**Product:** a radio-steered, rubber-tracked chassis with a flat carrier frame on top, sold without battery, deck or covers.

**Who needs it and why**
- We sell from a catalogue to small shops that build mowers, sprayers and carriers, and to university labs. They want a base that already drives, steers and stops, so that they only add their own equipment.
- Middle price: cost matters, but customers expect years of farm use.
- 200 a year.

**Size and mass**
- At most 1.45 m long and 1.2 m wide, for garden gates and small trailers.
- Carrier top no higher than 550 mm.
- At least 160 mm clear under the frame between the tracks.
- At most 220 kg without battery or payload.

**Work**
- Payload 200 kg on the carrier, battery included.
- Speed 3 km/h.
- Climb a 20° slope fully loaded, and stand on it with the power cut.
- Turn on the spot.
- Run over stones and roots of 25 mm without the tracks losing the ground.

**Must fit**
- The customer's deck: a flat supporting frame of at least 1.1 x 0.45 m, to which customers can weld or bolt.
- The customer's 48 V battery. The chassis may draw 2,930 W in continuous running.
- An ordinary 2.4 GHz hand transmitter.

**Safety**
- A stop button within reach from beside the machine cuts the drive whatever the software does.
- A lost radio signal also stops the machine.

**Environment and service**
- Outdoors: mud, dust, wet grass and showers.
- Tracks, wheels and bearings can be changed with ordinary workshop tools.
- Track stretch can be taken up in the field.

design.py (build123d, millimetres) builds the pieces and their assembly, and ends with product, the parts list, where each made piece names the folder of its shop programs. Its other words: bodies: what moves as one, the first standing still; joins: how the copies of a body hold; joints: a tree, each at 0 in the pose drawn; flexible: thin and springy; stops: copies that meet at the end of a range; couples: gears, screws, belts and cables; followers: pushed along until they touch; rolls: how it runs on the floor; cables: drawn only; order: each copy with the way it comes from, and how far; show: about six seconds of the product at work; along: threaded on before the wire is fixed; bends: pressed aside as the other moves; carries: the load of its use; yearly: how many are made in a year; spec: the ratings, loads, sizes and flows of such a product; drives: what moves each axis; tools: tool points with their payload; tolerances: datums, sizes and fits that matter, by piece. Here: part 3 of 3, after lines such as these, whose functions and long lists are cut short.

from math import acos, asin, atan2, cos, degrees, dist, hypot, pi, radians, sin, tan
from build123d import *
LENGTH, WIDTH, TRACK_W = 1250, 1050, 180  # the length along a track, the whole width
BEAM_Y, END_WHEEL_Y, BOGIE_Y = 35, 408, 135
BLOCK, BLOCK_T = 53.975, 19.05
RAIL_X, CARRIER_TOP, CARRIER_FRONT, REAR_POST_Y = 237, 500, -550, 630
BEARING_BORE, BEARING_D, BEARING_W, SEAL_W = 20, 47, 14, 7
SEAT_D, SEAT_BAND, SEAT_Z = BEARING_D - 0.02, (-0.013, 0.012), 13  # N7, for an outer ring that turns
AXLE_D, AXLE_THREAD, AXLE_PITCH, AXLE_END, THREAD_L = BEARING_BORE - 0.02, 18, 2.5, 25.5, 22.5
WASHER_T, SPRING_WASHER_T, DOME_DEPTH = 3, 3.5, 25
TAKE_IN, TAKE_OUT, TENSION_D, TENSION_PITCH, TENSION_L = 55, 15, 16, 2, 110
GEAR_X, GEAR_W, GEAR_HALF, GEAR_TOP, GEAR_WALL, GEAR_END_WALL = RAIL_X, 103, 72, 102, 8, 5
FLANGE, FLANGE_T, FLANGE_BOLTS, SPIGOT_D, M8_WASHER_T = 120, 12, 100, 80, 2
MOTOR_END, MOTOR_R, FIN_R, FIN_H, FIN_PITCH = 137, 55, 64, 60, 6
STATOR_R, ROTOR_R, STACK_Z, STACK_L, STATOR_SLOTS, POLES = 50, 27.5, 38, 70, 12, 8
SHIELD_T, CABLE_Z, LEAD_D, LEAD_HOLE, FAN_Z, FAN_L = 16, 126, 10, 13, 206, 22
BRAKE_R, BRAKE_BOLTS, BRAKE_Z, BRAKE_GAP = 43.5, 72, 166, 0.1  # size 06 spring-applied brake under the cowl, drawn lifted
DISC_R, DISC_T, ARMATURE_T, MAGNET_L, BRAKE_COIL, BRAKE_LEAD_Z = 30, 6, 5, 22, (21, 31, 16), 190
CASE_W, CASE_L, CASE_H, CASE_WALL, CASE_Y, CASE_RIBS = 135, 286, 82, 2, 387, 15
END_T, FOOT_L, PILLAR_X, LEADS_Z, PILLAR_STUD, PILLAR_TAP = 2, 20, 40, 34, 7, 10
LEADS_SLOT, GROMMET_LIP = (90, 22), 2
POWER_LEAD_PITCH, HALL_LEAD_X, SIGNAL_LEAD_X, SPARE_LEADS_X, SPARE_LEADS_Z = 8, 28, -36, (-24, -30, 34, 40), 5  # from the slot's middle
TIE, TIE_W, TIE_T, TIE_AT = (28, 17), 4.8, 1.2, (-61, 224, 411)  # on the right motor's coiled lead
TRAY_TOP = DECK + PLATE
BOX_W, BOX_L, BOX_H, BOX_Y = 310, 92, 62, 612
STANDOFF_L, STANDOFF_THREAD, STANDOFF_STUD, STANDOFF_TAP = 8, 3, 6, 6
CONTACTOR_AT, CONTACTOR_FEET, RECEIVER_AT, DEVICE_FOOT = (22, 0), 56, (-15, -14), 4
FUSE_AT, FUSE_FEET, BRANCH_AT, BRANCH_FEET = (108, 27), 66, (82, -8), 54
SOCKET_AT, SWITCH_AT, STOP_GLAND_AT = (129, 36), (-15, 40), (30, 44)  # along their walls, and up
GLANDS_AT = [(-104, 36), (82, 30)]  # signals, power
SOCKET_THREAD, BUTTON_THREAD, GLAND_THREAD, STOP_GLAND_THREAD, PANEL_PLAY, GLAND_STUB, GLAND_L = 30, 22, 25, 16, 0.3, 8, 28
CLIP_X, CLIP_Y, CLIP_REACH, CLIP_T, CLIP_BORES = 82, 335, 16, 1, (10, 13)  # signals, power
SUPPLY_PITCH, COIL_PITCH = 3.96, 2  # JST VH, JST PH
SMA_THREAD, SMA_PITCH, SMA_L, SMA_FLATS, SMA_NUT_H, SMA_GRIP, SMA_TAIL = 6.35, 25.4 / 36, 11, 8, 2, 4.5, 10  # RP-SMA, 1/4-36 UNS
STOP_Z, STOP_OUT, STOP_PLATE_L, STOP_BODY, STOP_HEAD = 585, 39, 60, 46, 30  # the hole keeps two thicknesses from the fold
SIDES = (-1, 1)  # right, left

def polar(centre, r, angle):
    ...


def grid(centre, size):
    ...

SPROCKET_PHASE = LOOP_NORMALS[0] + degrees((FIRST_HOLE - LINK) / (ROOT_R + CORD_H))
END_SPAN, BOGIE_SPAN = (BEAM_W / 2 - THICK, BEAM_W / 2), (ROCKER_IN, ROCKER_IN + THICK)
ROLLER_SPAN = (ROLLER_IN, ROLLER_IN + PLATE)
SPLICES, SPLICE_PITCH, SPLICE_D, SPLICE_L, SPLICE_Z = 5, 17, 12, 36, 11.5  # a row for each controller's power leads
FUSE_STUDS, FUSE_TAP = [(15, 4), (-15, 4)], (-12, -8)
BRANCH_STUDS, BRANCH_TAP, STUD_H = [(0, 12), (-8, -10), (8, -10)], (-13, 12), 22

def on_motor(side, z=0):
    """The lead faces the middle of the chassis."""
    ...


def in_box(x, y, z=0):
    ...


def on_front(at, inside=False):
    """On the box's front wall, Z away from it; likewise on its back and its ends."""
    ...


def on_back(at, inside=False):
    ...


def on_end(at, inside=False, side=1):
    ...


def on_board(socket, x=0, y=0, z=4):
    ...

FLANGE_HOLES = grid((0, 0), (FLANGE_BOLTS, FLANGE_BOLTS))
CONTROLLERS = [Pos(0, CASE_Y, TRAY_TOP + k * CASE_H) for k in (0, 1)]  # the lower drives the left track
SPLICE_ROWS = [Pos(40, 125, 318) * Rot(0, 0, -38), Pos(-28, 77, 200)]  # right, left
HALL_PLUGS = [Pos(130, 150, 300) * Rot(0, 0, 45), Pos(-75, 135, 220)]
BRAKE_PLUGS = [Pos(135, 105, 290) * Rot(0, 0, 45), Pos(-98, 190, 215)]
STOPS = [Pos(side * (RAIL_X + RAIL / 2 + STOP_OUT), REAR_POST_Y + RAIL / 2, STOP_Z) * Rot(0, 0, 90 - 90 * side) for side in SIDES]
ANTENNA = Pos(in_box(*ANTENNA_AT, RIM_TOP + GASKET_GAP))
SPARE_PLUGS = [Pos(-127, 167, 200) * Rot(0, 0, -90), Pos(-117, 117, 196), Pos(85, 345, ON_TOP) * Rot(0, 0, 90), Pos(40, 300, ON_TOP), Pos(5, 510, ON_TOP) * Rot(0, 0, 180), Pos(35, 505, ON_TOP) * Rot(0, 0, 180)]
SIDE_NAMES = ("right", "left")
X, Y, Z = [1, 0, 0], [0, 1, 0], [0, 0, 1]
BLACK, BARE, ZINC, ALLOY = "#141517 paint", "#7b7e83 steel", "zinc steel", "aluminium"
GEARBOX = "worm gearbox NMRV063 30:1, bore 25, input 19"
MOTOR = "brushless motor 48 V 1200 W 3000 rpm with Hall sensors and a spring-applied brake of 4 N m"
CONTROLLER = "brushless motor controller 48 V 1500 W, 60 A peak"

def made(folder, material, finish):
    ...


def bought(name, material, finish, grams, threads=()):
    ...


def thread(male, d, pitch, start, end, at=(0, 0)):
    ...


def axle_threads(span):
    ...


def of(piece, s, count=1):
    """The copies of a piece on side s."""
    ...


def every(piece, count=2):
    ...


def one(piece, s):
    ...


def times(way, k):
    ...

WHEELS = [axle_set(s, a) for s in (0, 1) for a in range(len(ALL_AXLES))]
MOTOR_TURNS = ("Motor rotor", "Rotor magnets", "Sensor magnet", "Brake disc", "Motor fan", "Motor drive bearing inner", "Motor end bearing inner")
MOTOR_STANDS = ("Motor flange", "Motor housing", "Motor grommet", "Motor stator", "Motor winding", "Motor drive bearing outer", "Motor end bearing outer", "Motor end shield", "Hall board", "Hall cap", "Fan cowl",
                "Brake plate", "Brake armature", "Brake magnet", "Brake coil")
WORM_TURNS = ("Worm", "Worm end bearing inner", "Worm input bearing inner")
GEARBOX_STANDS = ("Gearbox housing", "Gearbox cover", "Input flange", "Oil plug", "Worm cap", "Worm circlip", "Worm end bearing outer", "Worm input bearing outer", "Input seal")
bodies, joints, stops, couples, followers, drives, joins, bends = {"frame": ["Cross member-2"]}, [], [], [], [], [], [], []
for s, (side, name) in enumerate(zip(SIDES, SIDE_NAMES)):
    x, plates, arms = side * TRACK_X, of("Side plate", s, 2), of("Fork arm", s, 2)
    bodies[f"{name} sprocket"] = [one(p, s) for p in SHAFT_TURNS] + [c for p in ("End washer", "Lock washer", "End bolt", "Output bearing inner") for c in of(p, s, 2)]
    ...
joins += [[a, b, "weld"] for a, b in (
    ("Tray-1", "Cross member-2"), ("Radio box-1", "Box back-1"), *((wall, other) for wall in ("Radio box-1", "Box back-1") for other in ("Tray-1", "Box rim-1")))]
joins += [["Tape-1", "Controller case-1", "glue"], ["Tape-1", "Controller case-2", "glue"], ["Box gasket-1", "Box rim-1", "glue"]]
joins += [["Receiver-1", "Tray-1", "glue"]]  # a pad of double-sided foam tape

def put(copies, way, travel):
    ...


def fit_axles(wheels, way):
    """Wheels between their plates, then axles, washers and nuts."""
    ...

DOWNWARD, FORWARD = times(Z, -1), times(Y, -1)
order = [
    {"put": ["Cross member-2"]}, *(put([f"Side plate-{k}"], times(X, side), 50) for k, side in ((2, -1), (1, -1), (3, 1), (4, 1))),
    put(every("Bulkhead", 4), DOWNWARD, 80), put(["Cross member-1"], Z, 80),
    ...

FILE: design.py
for s, (side, name) in enumerate(zip(SIDES, SIDE_NAMES)):
    out, inward = times(X, side), times(X, -side)
    gearbox = [one(p, s) for p in GEARBOX_STANDS + WORM_TURNS + ("Worm wheel", "Hollow shaft")] + [c for p in ("Output bearing inner", "Output bearing outer", "Output seal") for c in of(p, s, 2)]
    order += [
        {"group": f"{name} fork", "steps": [{"put": of("Slider tube", s)}, *(put([arm], FORWARD, 30) for arm in of("Fork arm", s, 2)), put(of("Slider cap", s), Y, 30)]}, put([f"@{name} fork"], FORWARD, 170),
        {"group": f"{name} adjuster", "steps": [{"put": of("Tension bolt", s)}, put(of("Lock nut", s), FORWARD, 100)]}, put([f"@{name} adjuster"], Y, 80),
        {"put": gearbox, "path": [[0, -140, 0], times(inward, GEAR_X), [0, 0, 280]]}, *(put(of("Nut plate", s, 4)[2 * e:2 * e + 2], times(X, SIDES[e]), 30) for e in (0, 1)),
        *(put(of(piece, s, 4), DOWNWARD, 40) for piece in ("Gearbox washer", "Gearbox bolt")), put(of("Shaft sleeve", s), out, 110),
        # Gearbox and flange bearing float on their bolts until the shaft has lined them up, and are tightened then
        put([one("Flange bearing housing", s), one("Flange bearing insert", s)], out, 50), put(of("Flange bearing bolt", s, 2), out, 50), put(of("Flange bearing nut", s, 2), inward, 30),
        {"group": f"{name} shaft", "steps": [{"put": of("Drive shaft", s)}, put(of("Gearbox key", s), [0, *polar((0, 0), 1, SPROCKET_PHASE)], 20)]}, put([f"@{name} shaft"], inward, 300),
        put(of("Sprocket key", s), [0, *polar((0, 0), 1, SPROCKET_PHASE)], 20), put(of("Sprocket", s), out, 80),
        *(put([of(piece, s, 2)[e]], way, 30) for piece in ("End washer", "Lock washer", "End bolt") for e, way in enumerate((inward, out))),
        {"put": [one(p, s) for p in MOTOR_STANDS + MOTOR_TURNS], "path": [[0, -60, 0], times(inward, GEAR_X), [0, 0, 250]]},
        *({"put": [copy], "path": [[0, -28, 0], [-side * u, 0, -side * v], [0, -260, 0]]}
          for piece in ("Motor washer", "Motor screw") for copy, (u, v) in zip(of(piece, s, 4), grid((0, 0), (-16, -16))))]
CONTROLLER_PARTS = ("Controller case", "Controller board", "Controller front", "Controller back", "Controller grommet")

order += [
    *fit_axles(WHEELS[2::6], FORWARD),
    {"put": every("Track"), "in_place": "wound"},  # laid over the sprocket, levered over the drawn-in idler, and then tensioned
    *({"put": copies, "path": [[0, 0, 75], [0, 110, 0]]} for copies in (
        ["Contactor-1", "Main fuse-1", "Branch fuses-1", "Receiver-1"] + every("Standoff", 4), ["Mixer board-1"], every("Floor screw", 6) + every("Board screw", 4))),
    *({"put": [copy], "path": [times(way, 7), [0, 0, 60]]} for copy, way in (("Gland nut-1", Y), ("Gland nut-2", Y), ("Socket nut-1", Y), ("Stop gland nut-1", X), ("Stop gland nut-2", times(X, -1)), ("Switch nut-1", FORWARD))),
    put(every("Gland") + ["Battery socket-1"], FORWARD, 35), put(["Stop gland-1"], times(X, -1), 12), put(["Stop gland-2"], X, 12), put(["Main switch-1"], Y, 30),
    put([one(p, 0) for p in CONTROLLER_PARTS], Z, 100), put(every("Pillar") + of("Controller screw", 0, 2), Z, 20),
    put([one(p, 1) for p in CONTROLLER_PARTS], Z, 100), put(of("Controller screw", 1, 2), Z, 20),
    {"put": ["Tape-1"], "in_place": "wound"},  # its middle is stuck under the lower controller beforehand, and its ends are closed now
    put(every("Stop button"), Z, 60), put(every("Stop button nut"), DOWNWARD, 50),
    put(["Signal clip-1", "Power clip-1"], Z, 30), put(every("Clip screw"), Z, 20),
    {"group": "lid", "steps": [{"put": ["Box lid-1"]}, put(["Antenna socket-1"], DOWNWARD, 20), put(["Antenna nut-1"], Z, 20)]},
    put(["Box gasket-1"], Z, 20), put(["@lid"], Z, 30), put(every("Box screw", 6), Z, 20), put(["Antenna-1"], Z, 20),
    {"put": ["Cable tie-1"], "in_place": "tied"},
    put(every("Splice", 2 * SPLICES) + every("Hall plug") + every("Brake plug") + every("Spare plug", len(SPARE_PLUGS)), Z, 30)]  # the plugs come with the leads, and the splices are crimped and shrunk on now; all hang on the leads


def cable(d, colour, *points):
    """Each point takes the direction of the arc through it and its neighbours."""
    points = [Vector(p) for p in points]
    chords = [b - a for a, b in zip(points, points[1:])]
    ways = [(a / a.length ** 2 + b / b.length ** 2).normalized() for a, b in zip(chords, chords[1:])]
    first, last = (chord * (2 * way.dot(chord) / chord.length ** 2) - way for chord, way in ((chords[0], ways[0]), (chords[-1], ways[-1])))
    return {"d": d, "finish": f"{colour} plastic", "through": [["frame", list(p), list(way)] for p, way in zip(points, [first, *ways, last])]}


def at(place, *point):
    return (place * Pos(*point)).position


def lead(k, x, z=0):
    """From the solder posts of controller k out through the grommet in its front."""
    return [at(CONTROLLERS[k], x, y - CASE_L / 2, height) for y, height in ((17, 18), (13, LEADS_Z - 5 + z), (GROMMET_LIP, LEADS_Z + z), (-END_T, LEADS_Z + z))]


def to_splice(s, k, way, out=25, z=9):
    """Into splice k of a row, from its rear (1) or its front (-1)."""
    x = (k - SPLICES // 2) * SPLICE_PITCH
    return [at(SPLICE_ROWS[s], x, way * (12 + out), z + 1), at(SPLICE_ROWS[s], x, way * SPLICE_L / 2, z)]


def to_plug(place, way):
    return [at(place, 0, way * 25, 0), at(place, 0, way * 11, 0)]


def from_motor(side):
    return [at(on_motor(side), -r, 0, CABLE_Z) for r in (54, 66)]


def coil(centre, start, step, heights, r=40):
    return [(*polar(centre, r, start + k * step), z) for k, z in enumerate(heights)]


def from_box(k, x, z):
    """Through gland k, at x and z from its middle."""
    return [in_box(GLANDS_AT[k][0] + x, y - BOX_L / 2, GLANDS_AT[k][1] + z) for y in (GLAND_STUB + 1, -GLAND_STUB, -GLAND_L - 1)]


def to_clip(k, x, z):
    """On along the tray, over the rear cross member, and through clip k."""
    middle = TRAY_TOP + CLIP_T + CLIP_BORES[k] / 2
    return from_box(k, x, z) + [(SIDES[k] * CLIP_X + x, CLIP_Y + y, middle + z) for y in (30, 0, -25)]


def on_block(block, spot):
    return in_box(block[0] + spot[0], block[1] + spot[1], STUD_H - 2)


# Supply rails and circuits
#   48 V from the buyer's battery at the socket, 60 A running and 120 A peak: 10 mm2 through the 80 A fuse and the contactor to the branch fuses;
#     from there 40 A and 6 mm2 to the splices on each controller's leads
#   48 V, 1.5 A for the controls: 3 A blade fuse on the main fuse's bar, main switch, mixer board, and there a 2 A fuse
#   The two stop buttons are in series on the board; either breaks that rail ahead of four outputs, whatever the processor does:
#     the contactor's coil, 0.1 A; both motors' brakes, 0.42 A each, which close without current; both controllers' switch-on wires, 0.1 A; the precharge
#   Precharge and link sense: from the board through 68 ohm and the 2 A blade fuse to the contactor's load side, 0.7 A at first. The contactor closes within 2 V
#     of the battery, after 3 s; if the link doesn't sink once it has opened, it is welded, and the brakes stay on and the controllers off
#   The brakes lift only while a stick is moved; a lost signal drops brakes, controllers and contactor
#   5 V, 0.5 A from the mixer board's converter: its processor and the receiver, whose coaxial lead goes to the antenna's socket in the lid
#   Right motor: upper controller; left motor: lower controller. Each orange cable holds three phases of 4 mm2, five Hall wires (5 V from the controller)
#     and two brake wires, which go on from their plug to the board. The fans are on the motors' shafts
#   Mixer board to each controller, 4 x 0.25 mm2, which the XH contacts take: ground, speed (0 to 5 V), reverse and switch-on
ORANGE, PHASES, RED = "#f0702e", ("#e3cf3a", "#2e9c6a", "#2f6fc4"), "#c0281e"
POLE_COLOURS = (RED, "black")
SPLITS = [Vector(15, 185, 385), Vector(76, 20, 196)]  # where the orange sheaths end
CONTACTOR_IN, CONTACTOR_OUT = (in_box(CONTACTOR_AT[0], CONTACTOR_AT[1] + way * 10, 47) for way in (1, -1))
FUSE_IN, FUSE_OUT, CONTROL_FUSE = (on_block(FUSE_AT, spot) for spot in (*FUSE_STUDS, FUSE_TAP))
BRANCH_IN, *BRANCH_OUTS, LINK_FUSE = (on_block(BRANCH_AT, spot) for spot in (*BRANCH_STUDS, BRANCH_TAP))
PLUS, MINUS = (at(on_front(SOCKET_AT), way * 7, 0, -29) for way in (1, -1))
SWITCH_IN, SWITCH_OUT = (at(on_back(SWITCH_AT), way * 4, 0, -26) for way in (1, -1))
cables = [
    cable(LEAD_D, ORANGE, *from_motor(-1), (-130, 310, 385), (-85, 312, 402), (-42, 275, 402), (-15, 215, 395), *coil((-36, 166), 0, -60, (372, 360, 358, 370)), Vector(TIE_AT) - (0, 0, 6),
          *coil((-80, 272), 0, 60, (415, 418, 418, 418, 418)), (-20, 214, 410), SPLITS[0]),
    cable(LEAD_D, ORANGE, *from_motor(1), (128, 272, 365), (138, 222, 365), (185, 160, 362), (265, 135, 354), (312, 112, 332), (298, 68, 278), (240, -10, 222), (193, -44, 200), (138, -28, 194), SPLITS[1]),
    cable(6, RED, PLUS, in_box(136, 8, 31), FUSE_IN), cable(6, RED, FUSE_OUT, in_box(68, 28, 36), in_box(44, 19, 46), CONTACTOR_IN),
    cable(6, RED, CONTACTOR_OUT, in_box(45, -11, 46), in_box(68, -6, 35), BRANCH_IN),
    cable(2, RED, CONTROL_FUSE, in_box(84, 16, 42), in_box(55, 6, 56), in_box(10, 0, 56), in_box(-8, 8, 44), SWITCH_IN),
    cable(2, RED, SWITCH_OUT, in_box(-22, 6, 39), in_box(-34, 11, 29), on_board("supply", y=SUPPLY_PITCH / 2)),
    cable(2, "black", MINUS, in_box(100, -24, 50), in_box(22, -24, 56), in_box(-20, -6, 46), in_box(-35, 12, 28), on_board("supply", y=-SUPPLY_PITCH / 2)),
    cable(2, RED, LINK_FUSE, in_box(62, 2, 44), in_box(45, -18, 58), in_box(0, -20, 48), in_box(-28, -8, 32), on_board("link")),
    *(cable(2, "black", on_board("coil", y=y), on_board("coil", 12, y - 2, 16), in_box(CONTACTOR_AT[0] - 20, CONTACTOR_AT[1] + y, 28)) for y in (-COIL_PITCH / 2, COIL_PITCH / 2)),
    cable(3, "black", in_box(RECEIVER_AT[0], RECEIVER_AT[1] - 4, 14), on_board("receiver", 11, 0, 16), on_board("receiver")),
    cable(1.5, "#909090", in_box(RECEIVER_AT[0], RECEIVER_AT[1] - 14, 14), in_box(-35, -26, 38), in_box(-85, -22, 48), in_box(-130, -5, 50), in_box(-120, 19, 46), in_box(-97, 20, 46),
          at(ANTENNA, 0, 0, -SMA_TAIL - 4), at(ANTENNA, 0, 0, -SMA_TAIL)),  # the antenna's lead; its loop lets the lid be lifted and the lead unplugged
    *(cable(5, "black", on_board(f"{name} stop"), *inside, *(at(on_end(STOP_GLAND_AT, side=side), 0, 0, z) for z in (-24, -9, 8, 23)),
            *((side * x, y, z) for x, y, z in ((200, 641, 287), (206, 632, 318), (222, 621, 348), (255, 621, 362), (283, 638, 384))),
            at(stop, 0, 0, -STOP_BODY - 99), at(stop, 0, 0, -STOP_BODY))
      for side, name, stop, inside in zip(SIDES, SIDE_NAMES, STOPS, (
          [on_board("right stop", -6, 3, 28), in_box(-100, 36, 47)],
          [on_board("left stop", 6, 0, 34), in_box(-18, 30, 61), in_box(60, 30, 57)]))),
]
for s, side in enumerate(SIDES):
    k, name = 1 - s, SIDE_NAMES[s]
    cables += [cable(2, "black", *(at(on_motor(side), -r, 0, z) for r, z in way)) for way in (
        ((20, 156), (26, 150), (30, 138), (46, CABLE_Z + 3), (FIN_R + 6, CABLE_Z)),  # Hall sensors
        ((BRAKE_R, BRAKE_LEAD_Z), *((BRAKE_R + 3, z) for z in (BRAKE_LEAD_Z - 12, BRAKE_Z, MOTOR_END + 10, MOTOR_END + 1)), (52, CABLE_Z + 4), (FIN_R + 6, CABLE_Z + 1)))]  # brake
    cables += [cable(4, colour, *(at(on_motor(side), *polar((0, 0), r, 180 + (n - 1) * spread), z) for r, spread, z in ((36, 24, STACK_Z + STACK_L + 13), (44, 9, CABLE_Z), (54, 3, CABLE_Z))))
               for n, colour in enumerate(PHASES)]
    cables += [cable(4, colour, *lead(k, (n - 2) * POWER_LEAD_PITCH), *to_splice(s, n, 1)) for n, colour in enumerate(PHASES + POLE_COLOURS)]
    cables += [cable(4, colour, SPLITS[s], at(SPLICE_ROWS[s], (n - 2) * SPLICE_PITCH + 30 * s, *((-26, 52), (-55, 4))[s]), *to_splice(s, n, -1, 18, 12)) for n, colour in enumerate(PHASES)]
    cables += [cable(3, "black", *lead(k, -side * HALL_LEAD_X), *to_plug(HALL_PLUGS[s], 1)), cable(3, "black", SPLITS[s], ((70, 120, 365), (-50, 35, 228))[s], *to_plug(HALL_PLUGS[s], -1))]
    cables += [cable(3, "black", SPLITS[s], *([(70, 170, 362)], [(-60, 22, 214), (-94, 90, 220)])[s], *to_plug(BRAKE_PLUGS[s], -side))]
    cables += [cable(3, "black", on_board(f"{name} brake"), on_board(f"{name} brake", -1, -14, 22), *to_clip(0, 1.6 * side, -2.4),
                     *([(-78, 250, 232), (-30, 200, 232), (70, 125, 262), (122, 62, 280), (160, 58, 287)], [])[s], *to_plug(BRAKE_PLUGS[s], side))]
    cables += [cable(4, "#707070", on_board(name), on_board(name, 2, -16, 26), *to_clip(0, -2.1 * side, 1.4), (-82, 250, (250, 236)[s]), (-64, 212, (305, 250)[s]), *lead(k, SIGNAL_LEAD_X)[::-1])]
    for n, start in enumerate(([BRANCH_OUTS[s]], [MINUS, in_box(104, -7 + 3 * k, 38), in_box(GLANDS_AT[1][0] + 3 + 2.6 * side, -20, 35)])):
        cables += [cable(5, POLE_COLOURS[n], *start, *to_clip(1, 2.6 * side, 2.6 * SIDES[n]), ((92 + 10 * n, 220, 262), (66 + 8 * n, 215, 228))[s], *to_splice(s, len(PHASES) + n, 1, 28, 14))]
cables += [cable(2, colour, *lead(k, SPARE_LEADS_X[n], SPARE_LEADS_Z), *way, *to_plug(place, 1)) for place, (colour, k, n, way) in zip(SPARE_PLUGS, (
    ("black", 0, 0, [(-50, 190, 232)]), ("#8c2a3c", 0, 1, [(-66, 184, 236)]),
    ("#8c2a3c", 1, 0, [(-60, 225, 375), (-80, 300, 398), (-10, 345, 402)]), ("#8c2a3c", 1, 1, [(-64, 222, 375), (-84, 305, 400), (5, 352, 408)]),
    ("#2e6c5a", 1, 2, [(20, 215, 385), (-70, 330, 410), (-50, 430, 400)]), ("black", 1, 3, [(45, 215, 385), (20, 330, 418), (55, 420, 402)])))]

product = {
    "name": "Rubber-tracked robot chassis 1.25 x 1.05 m with carrier frame",
    "yearly": 200,
    "pieces": {
        **{name: made(name.lower().replace(" ", "_"), "mild steel S235", BLACK) for name in (
            "Side plate", "Bulkhead", "Cross member", "Pivot tube", "Roller bracket", "Guide riser", "Guide tube", "Bearing plate", "Drive arm", "Gearbox bracket", "Tray",
            "Rocker", "Fork arm", "Slider tube", "Slider cap", "Box rim", "Box lid")},
        **{name: made(name.lower().replace(" ", "_"), "mild steel S235", BARE) for name in ("Post", "Long rail", "End rail", "Stop plate")},
        **{name: made(name.lower().replace(" ", "_"), "mild steel S235", ZINC) for name in ("Inner spacer", "Wheel spacer", "Bogie spacer", "Roller spacer", "Shaft sleeve", "End washer", "Nut plate")},
        "Guide block": made("guide_block", "mild steel S235", BLACK) | {"threads": [thread(False, TENSION_D, TENSION_PITCH, BLOCK_T, 0)]},
        "End wheel": made("road_wheel", "cast iron", BLACK),
        "Bogie wheel": made("road_wheel", "cast iron", "#b3261e paint"),
        "Idler": made("idler", "cast iron", BLACK),
        "Top roller": made("top_roller", "cast iron", BLACK),
        "Wheel axle": made("wheel_axle", "steel C45", ZINC) | axle_threads(END_SPAN),
        "Bogie axle": made("bogie_axle", "steel C45", ZINC) | axle_threads(BOGIE_SPAN),
        "Roller axle": made("roller_axle", "steel C45", ZINC) | axle_threads(ROLLER_SPAN),
        "Pivot pin": made("pivot_pin", "steel C45", "blackened steel"),
        "Sprocket": made("sprocket", "ductile iron", BLACK),
        "Drive shaft": made("drive_shaft", "steel C45", "blackened steel"),
        "Radio box": made("radio_box", "steel DC01", BLACK),
        "Box back": made("box_back", "steel DC01", BLACK),
        "Box gasket": made("box_gasket", "foam", "black rubber"),  # closed-cell EPDM, adhesive on one side
        "Mixer board": made("mixer_board", "FR4", "green plastic"),

        "Track": bought("rubber track belt 180 x 72 x 39, forged cores and steel cords", "rubber", "#33373d rubber", 21500),
        "Gearbox housing": bought(GEARBOX, ALLOY, ALLOY, 2300),
        "Gearbox cover": bought(GEARBOX, ALLOY, ALLOY, 300),
        "Input flange": bought(GEARBOX, ALLOY, ALLOY, 400, [thread(False, 8, 1.25, 0, FLANGE_T, at) for at in FLANGE_HOLES]),
        "Oil plug": bought(GEARBOX, ALLOY, ALLOY, 15),
        "Worm cap": bought(GEARBOX, "rubber NBR", "black rubber", 20),
        "Worm circlip": bought(GEARBOX, "spring steel", "blackened steel", 8),
        "Worm": bought(GEARBOX, "case-hardening steel 16MnCr5", "steel", 670),
        "Worm wheel": bought(GEARBOX, "phosphor bronze", "bronze", 850),
        "Hollow shaft": bought(GEARBOX, "cast iron", "blackened steel", 1300),
        "Input seal": bought(GEARBOX, "rubber NBR", "black rubber", 12),
        "Output seal": bought(GEARBOX, "rubber NBR", "black rubber", 20),
        **{f"{name} bearing {part}": bought(unit, "bearing steel 100Cr6", "steel", round(grams * share)) for part, share in (("inner", 0.3), ("outer", 0.7)) for name, unit, grams in (
            ("Worm end", GEARBOX, 130), ("Worm input", GEARBOX, 115), ("Output", GEARBOX, 245), ("Motor drive", MOTOR, 105), ("Motor end", MOTOR, 45))},
        "Motor flange": bought(MOTOR, ALLOY, ALLOY, 400),
        "Motor housing": bought(MOTOR, ALLOY, ALLOY, 930),
        "Motor grommet": bought(MOTOR, "rubber NBR", "black rubber", 1),
        "Motor stator": bought(MOTOR, "electrical steel M400-50A", "steel", 1950),
        "Motor winding": bought(MOTOR, "copper", "copper", 850),
        "Motor rotor": bought(MOTOR, "steel C45", "steel", 1420),
        "Rotor magnets": bought(MOTOR, "neodymium", "nickel", 240),
        "Sensor magnet": bought(MOTOR, "bonded ferrite", "dark grey plastic", 3),
        "Motor end shield": bought(MOTOR, ALLOY, ALLOY, 220),
        "Hall board": bought(MOTOR, "FR4", "green plastic", 5),
        "Hall cap": bought(MOTOR, ALLOY, ALLOY, 30),
        **{f"Brake {part}": bought(MOTOR, "steel", ZINC, grams) for part, grams in (("plate", 250), ("armature", 190), ("magnet", 650))},
        "Brake disc": bought(MOTOR, "friction lining on steel", "dark grey plastic", 80),
        "Brake coil": bought(MOTOR, "copper", "copper", 130),
        "Motor fan": bought(MOTOR, "PP", "black plastic", 40),
        "Fan cowl": bought(MOTOR, "steel DC01", "#0e0f11 paint", 320),
        "Controller case": bought(CONTROLLER, ALLOY, ALLOY, 950),
        "Controller board": bought(CONTROLLER, "FR4", "green plastic", 450),
        "Controller front": bought(CONTROLLER, ALLOY, ALLOY, 60),
        "Controller back": bought(CONTROLLER, ALLOY, ALLOY, 70),
        "Controller grommet": bought(CONTROLLER, "rubber EPDM", "black rubber", 10),
        "Tape": bought("glass-fibre strapping tape 60 wide", "fabric", "white plastic", 15) | {"flexible": True},
        "Cable tie": bought("cable tie 4.8 x 200", "PA6", "white plastic", 1) | {"flexible": True},
        "Splice": bought("crimp sleeve for 4 to 6 mm2 with adhesive-lined heat-shrink tube", "polyolefin", "black plastic", 6),
        "Hall plug": bought("six-way keyed and sealed plug and socket", "PA6", "black plastic", 6),
        "Brake plug": bought("two-way keyed and sealed plug and socket, 1.5 mm blades", "PA6", "black plastic", 6),
        **{name: bought(f"rubber-lined P-clip {bore} mm", "steel", ZINC, 5) for name, bore in zip(("Signal clip", "Power clip"), CLIP_BORES)},
        "Spare plug": bought("keyed plug, 2.8 mm blades, under an adhesive-lined heat-shrink cap", "PA6", "black plastic", 5),
        "Contactor": bought("sealed DC contactor 100 A, coil 48 V 4 W", "PA6-GF30", "black plastic", 190),
        "Main fuse": bought("fuse block 58 V: MIDI fuse 80 A, and a 3 A blade fuse on its output bar", "PA6-GF30", "black plastic", 55),
        "Branch fuses": bought("fuse block 58 V: two MIDI fuses 40 A and a 2 A blade fuse on one input bar", "PA6-GF30", "black plastic", 75),
        "Receiver": bought("2.4 GHz radio control receiver 5 V, six channels, with a U.FL socket", "ABS", "black plastic", 15),
        "Antenna socket": bought("RP-SMA bulkhead connector, IP67, with a coaxial lead and U.FL plug", "brass", "nickel", 5, [thread(True, SMA_THREAD, SMA_PITCH, SMA_L, 0)]),
        "Antenna nut": bought("panel nut 1/4-36 UNS", "brass", "nickel", 0.4, [thread(False, SMA_THREAD, SMA_PITCH, 0, SMA_NUT_H)]),
        "Antenna": bought("2.4 GHz stub antenna, 50 long, RP-SMA", "TPE", "black rubber", 6, [thread(False, SMA_THREAD, SMA_PITCH, -SMA_GRIP, 0)]),
        "Stop button": bought("latching emergency stop button 22 mm, IP67 with a potted lead, normally closed, 3 A at 60 V DC", "PA6", "red plastic", 45, [thread(True, BUTTON_THREAD, 1, 0, -16)]),
        "Main switch": bought("latching push switch 22 mm, IP67, 3 A at 60 V DC", "stainless steel 304", "steel", 25, [thread(True, BUTTON_THREAD, 1, 0, -14)]),
        **{name: bought("panel nut M22 x 1", "PA6", "black plastic", 2, [thread(False, BUTTON_THREAD, 1, 0, 5)]) for name in ("Stop button nut", "Switch nut")},
        "Battery socket": bought("keyed two-pole panel socket 48 V 120 A, IP67", "PA6-GF30", "black plastic", 70, [thread(True, SOCKET_THREAD, 1.5, 0, -20)]),
        "Socket nut": bought("panel nut M30 x 1.5", "PA6", "black plastic", 3, [thread(False, SOCKET_THREAD, 1.5, 0, 5)]),
        "Gland": bought("cable gland M25 x 1.5 with a multi-hole insert", "PA6", "black plastic", 14, [thread(True, GLAND_THREAD, 1.5, 0, -GLAND_STUB)]),
        "Gland nut": bought("lock nut M25 x 1.5", "PA6", "black plastic", 3, [thread(False, GLAND_THREAD, 1.5, 0, 5)]),
        "Stop gland": bought("cable gland M16 x 1.5", "PA6", "black plastic", 6, [thread(True, STOP_GLAND_THREAD, 1.5, 0, -GLAND_STUB)]),
        "Stop gland nut": bought("lock nut M16 x 1.5", "PA6", "black plastic", 2, [thread(False, STOP_GLAND_THREAD, 1.5, 0, 5)]),
        **{f"Wheel bearing {part}": bought("sealed and greased ball bearing 6204-2RS C3", "bearing steel 100Cr6", "steel", grams) for part, grams in (("inner", 32), ("outer", 74))},
        "Wheel seal": bought("shaft seal DIN 3760 AS 28 x 47 x 7, with dust lip", "rubber NBR", "black rubber", 12),
        "Flange bearing housing": bought("flange bearing unit UCFL205", "cast iron", BLACK, 520),
        "Flange bearing insert": bought("flange bearing unit UCFL205", "bearing steel 100Cr6", "steel", 110),
        "Pivot bush": bought("flanged sintered bronze bush 16 x 20 x 20, ISO 2795", "sintered bronze", "bronze", 18),
        "Gearbox key": bought("parallel key DIN 6885 A 8 x 7 x 70", "steel C45", "steel", 30),
        "Sprocket key": bought("parallel key DIN 6885 A 8 x 7 x 63", "steel C45", "steel", 27),
        "Dome nut": bought("dome nut DIN 1587 M18", "steel", ZINC, 85, [thread(False, AXLE_THREAD, AXLE_PITCH, 0, DOME_DEPTH)]),
        "Axle washer": bought("plain washer DIN 125 M18", "steel", ZINC, 15),
        "Spring washer": bought("spring lock washer DIN 127 M18", "spring steel", ZINC, 11),
        "Lock washer": bought("spring lock washer DIN 127 M10", "spring steel", ZINC, 3),
        **{name: bought("spring lock washer DIN 7980 M8", "spring steel", ZINC, 1) for name in ("Motor washer", "Gearbox washer")},
        "Pin washer": bought("large washer ISO 7093 M6", "steel", "blackened steel", 3),
        "Pillar": bought("hexagon pillar M4 x 80, male and female", "steel", ZINC, 33, [thread(True, 4, 0.7, 0, -PILLAR_STUD), thread(False, 4, 0.7, CASE_H - END_T, CASE_H - END_T - PILLAR_TAP)]),
        "Pin screw": {"bought": "ISO7380 M6x12", "finish": "blackened steel"},
        "Tension bolt": {"bought": "ISO4017 M16x110", "finish": "blackened steel"},
        "Lock nut": {"bought": "ISO4032 M16", "finish": "blackened steel"},
        "End bolt": {"bought": "ISO4017 M10x30"},
        "Flange bearing bolt": {"bought": "ISO4017 M14x45"},
        "Flange bearing nut": {"bought": "ISO7040 M14"},
        "Gearbox bolt": {"bought": "ISO4017 M8x30"},
        "Motor screw": {"bought": "ISO4762 M8x25"},
        "Controller screw": {"bought": "ISO4762 M4x6"},
        "Clip screw": {"bought": "ISO4762 M4x6"},
        "Box screw": {"bought": "ISO4762 M4x10", "finish": ZINC},
        "Floor screw": {"bought": "ISO4762 M4x10"},
        "Board screw": {"bought": "ISO4762 M3x6"},
        "Standoff": bought("hexagon pillar M3 x 8, male and female", "brass", "brass", 2,
                           [thread(True, STANDOFF_THREAD, 0.5, 0, -STANDOFF_STUD), thread(False, STANDOFF_THREAD, 0.5, STANDOFF_L, STANDOFF_L - STANDOFF_TAP)]),
    },
    "bodies": bodies,
    "joins": joins,
    "joints": joints,
    "stops": stops,
    "couples": couples,
    "followers": followers,
    "bends": bends,
    "drives": drives,
    "rolls": {"along": FORWARD, "wheels": [[w["name"], w["wheel"]] for w in WHEELS[1::6]], "driven_by": "right rear wheel"},
    "tools": [{"on": "Long rail-1", "at": [0, BEAM_Y, CARRIER_TOP], "payload_kg": 200}],
    "carries": [{"on": every("Long rail"), "newtons": 2000}],
    "tolerances": {name: {"features": [{"at": [0, 0, way * (SEAT_Z + BEARING_W / 2)], "size": list(SEAT_BAND)} for way in SIDES]} for name in ("End wheel", "Bogie wheel", "Idler", "Top roller")},
    "cables": cables,
    "order": order,
    "show": [
        {"move": {"right sprocket": 360, "left sprocket": 360}, "seconds": 2},
        {"move": {"left sprocket": 540}, "seconds": 1.5},
        {"move": {"right sprocket": 0, "left sprocket": 180}, "seconds": 2}],
    "spec": {"size": [WIDTH, LENGTH, STOP_Z + STOP_HEAD], "grams": 180000, "volts": 48, "watts": 2930},
}
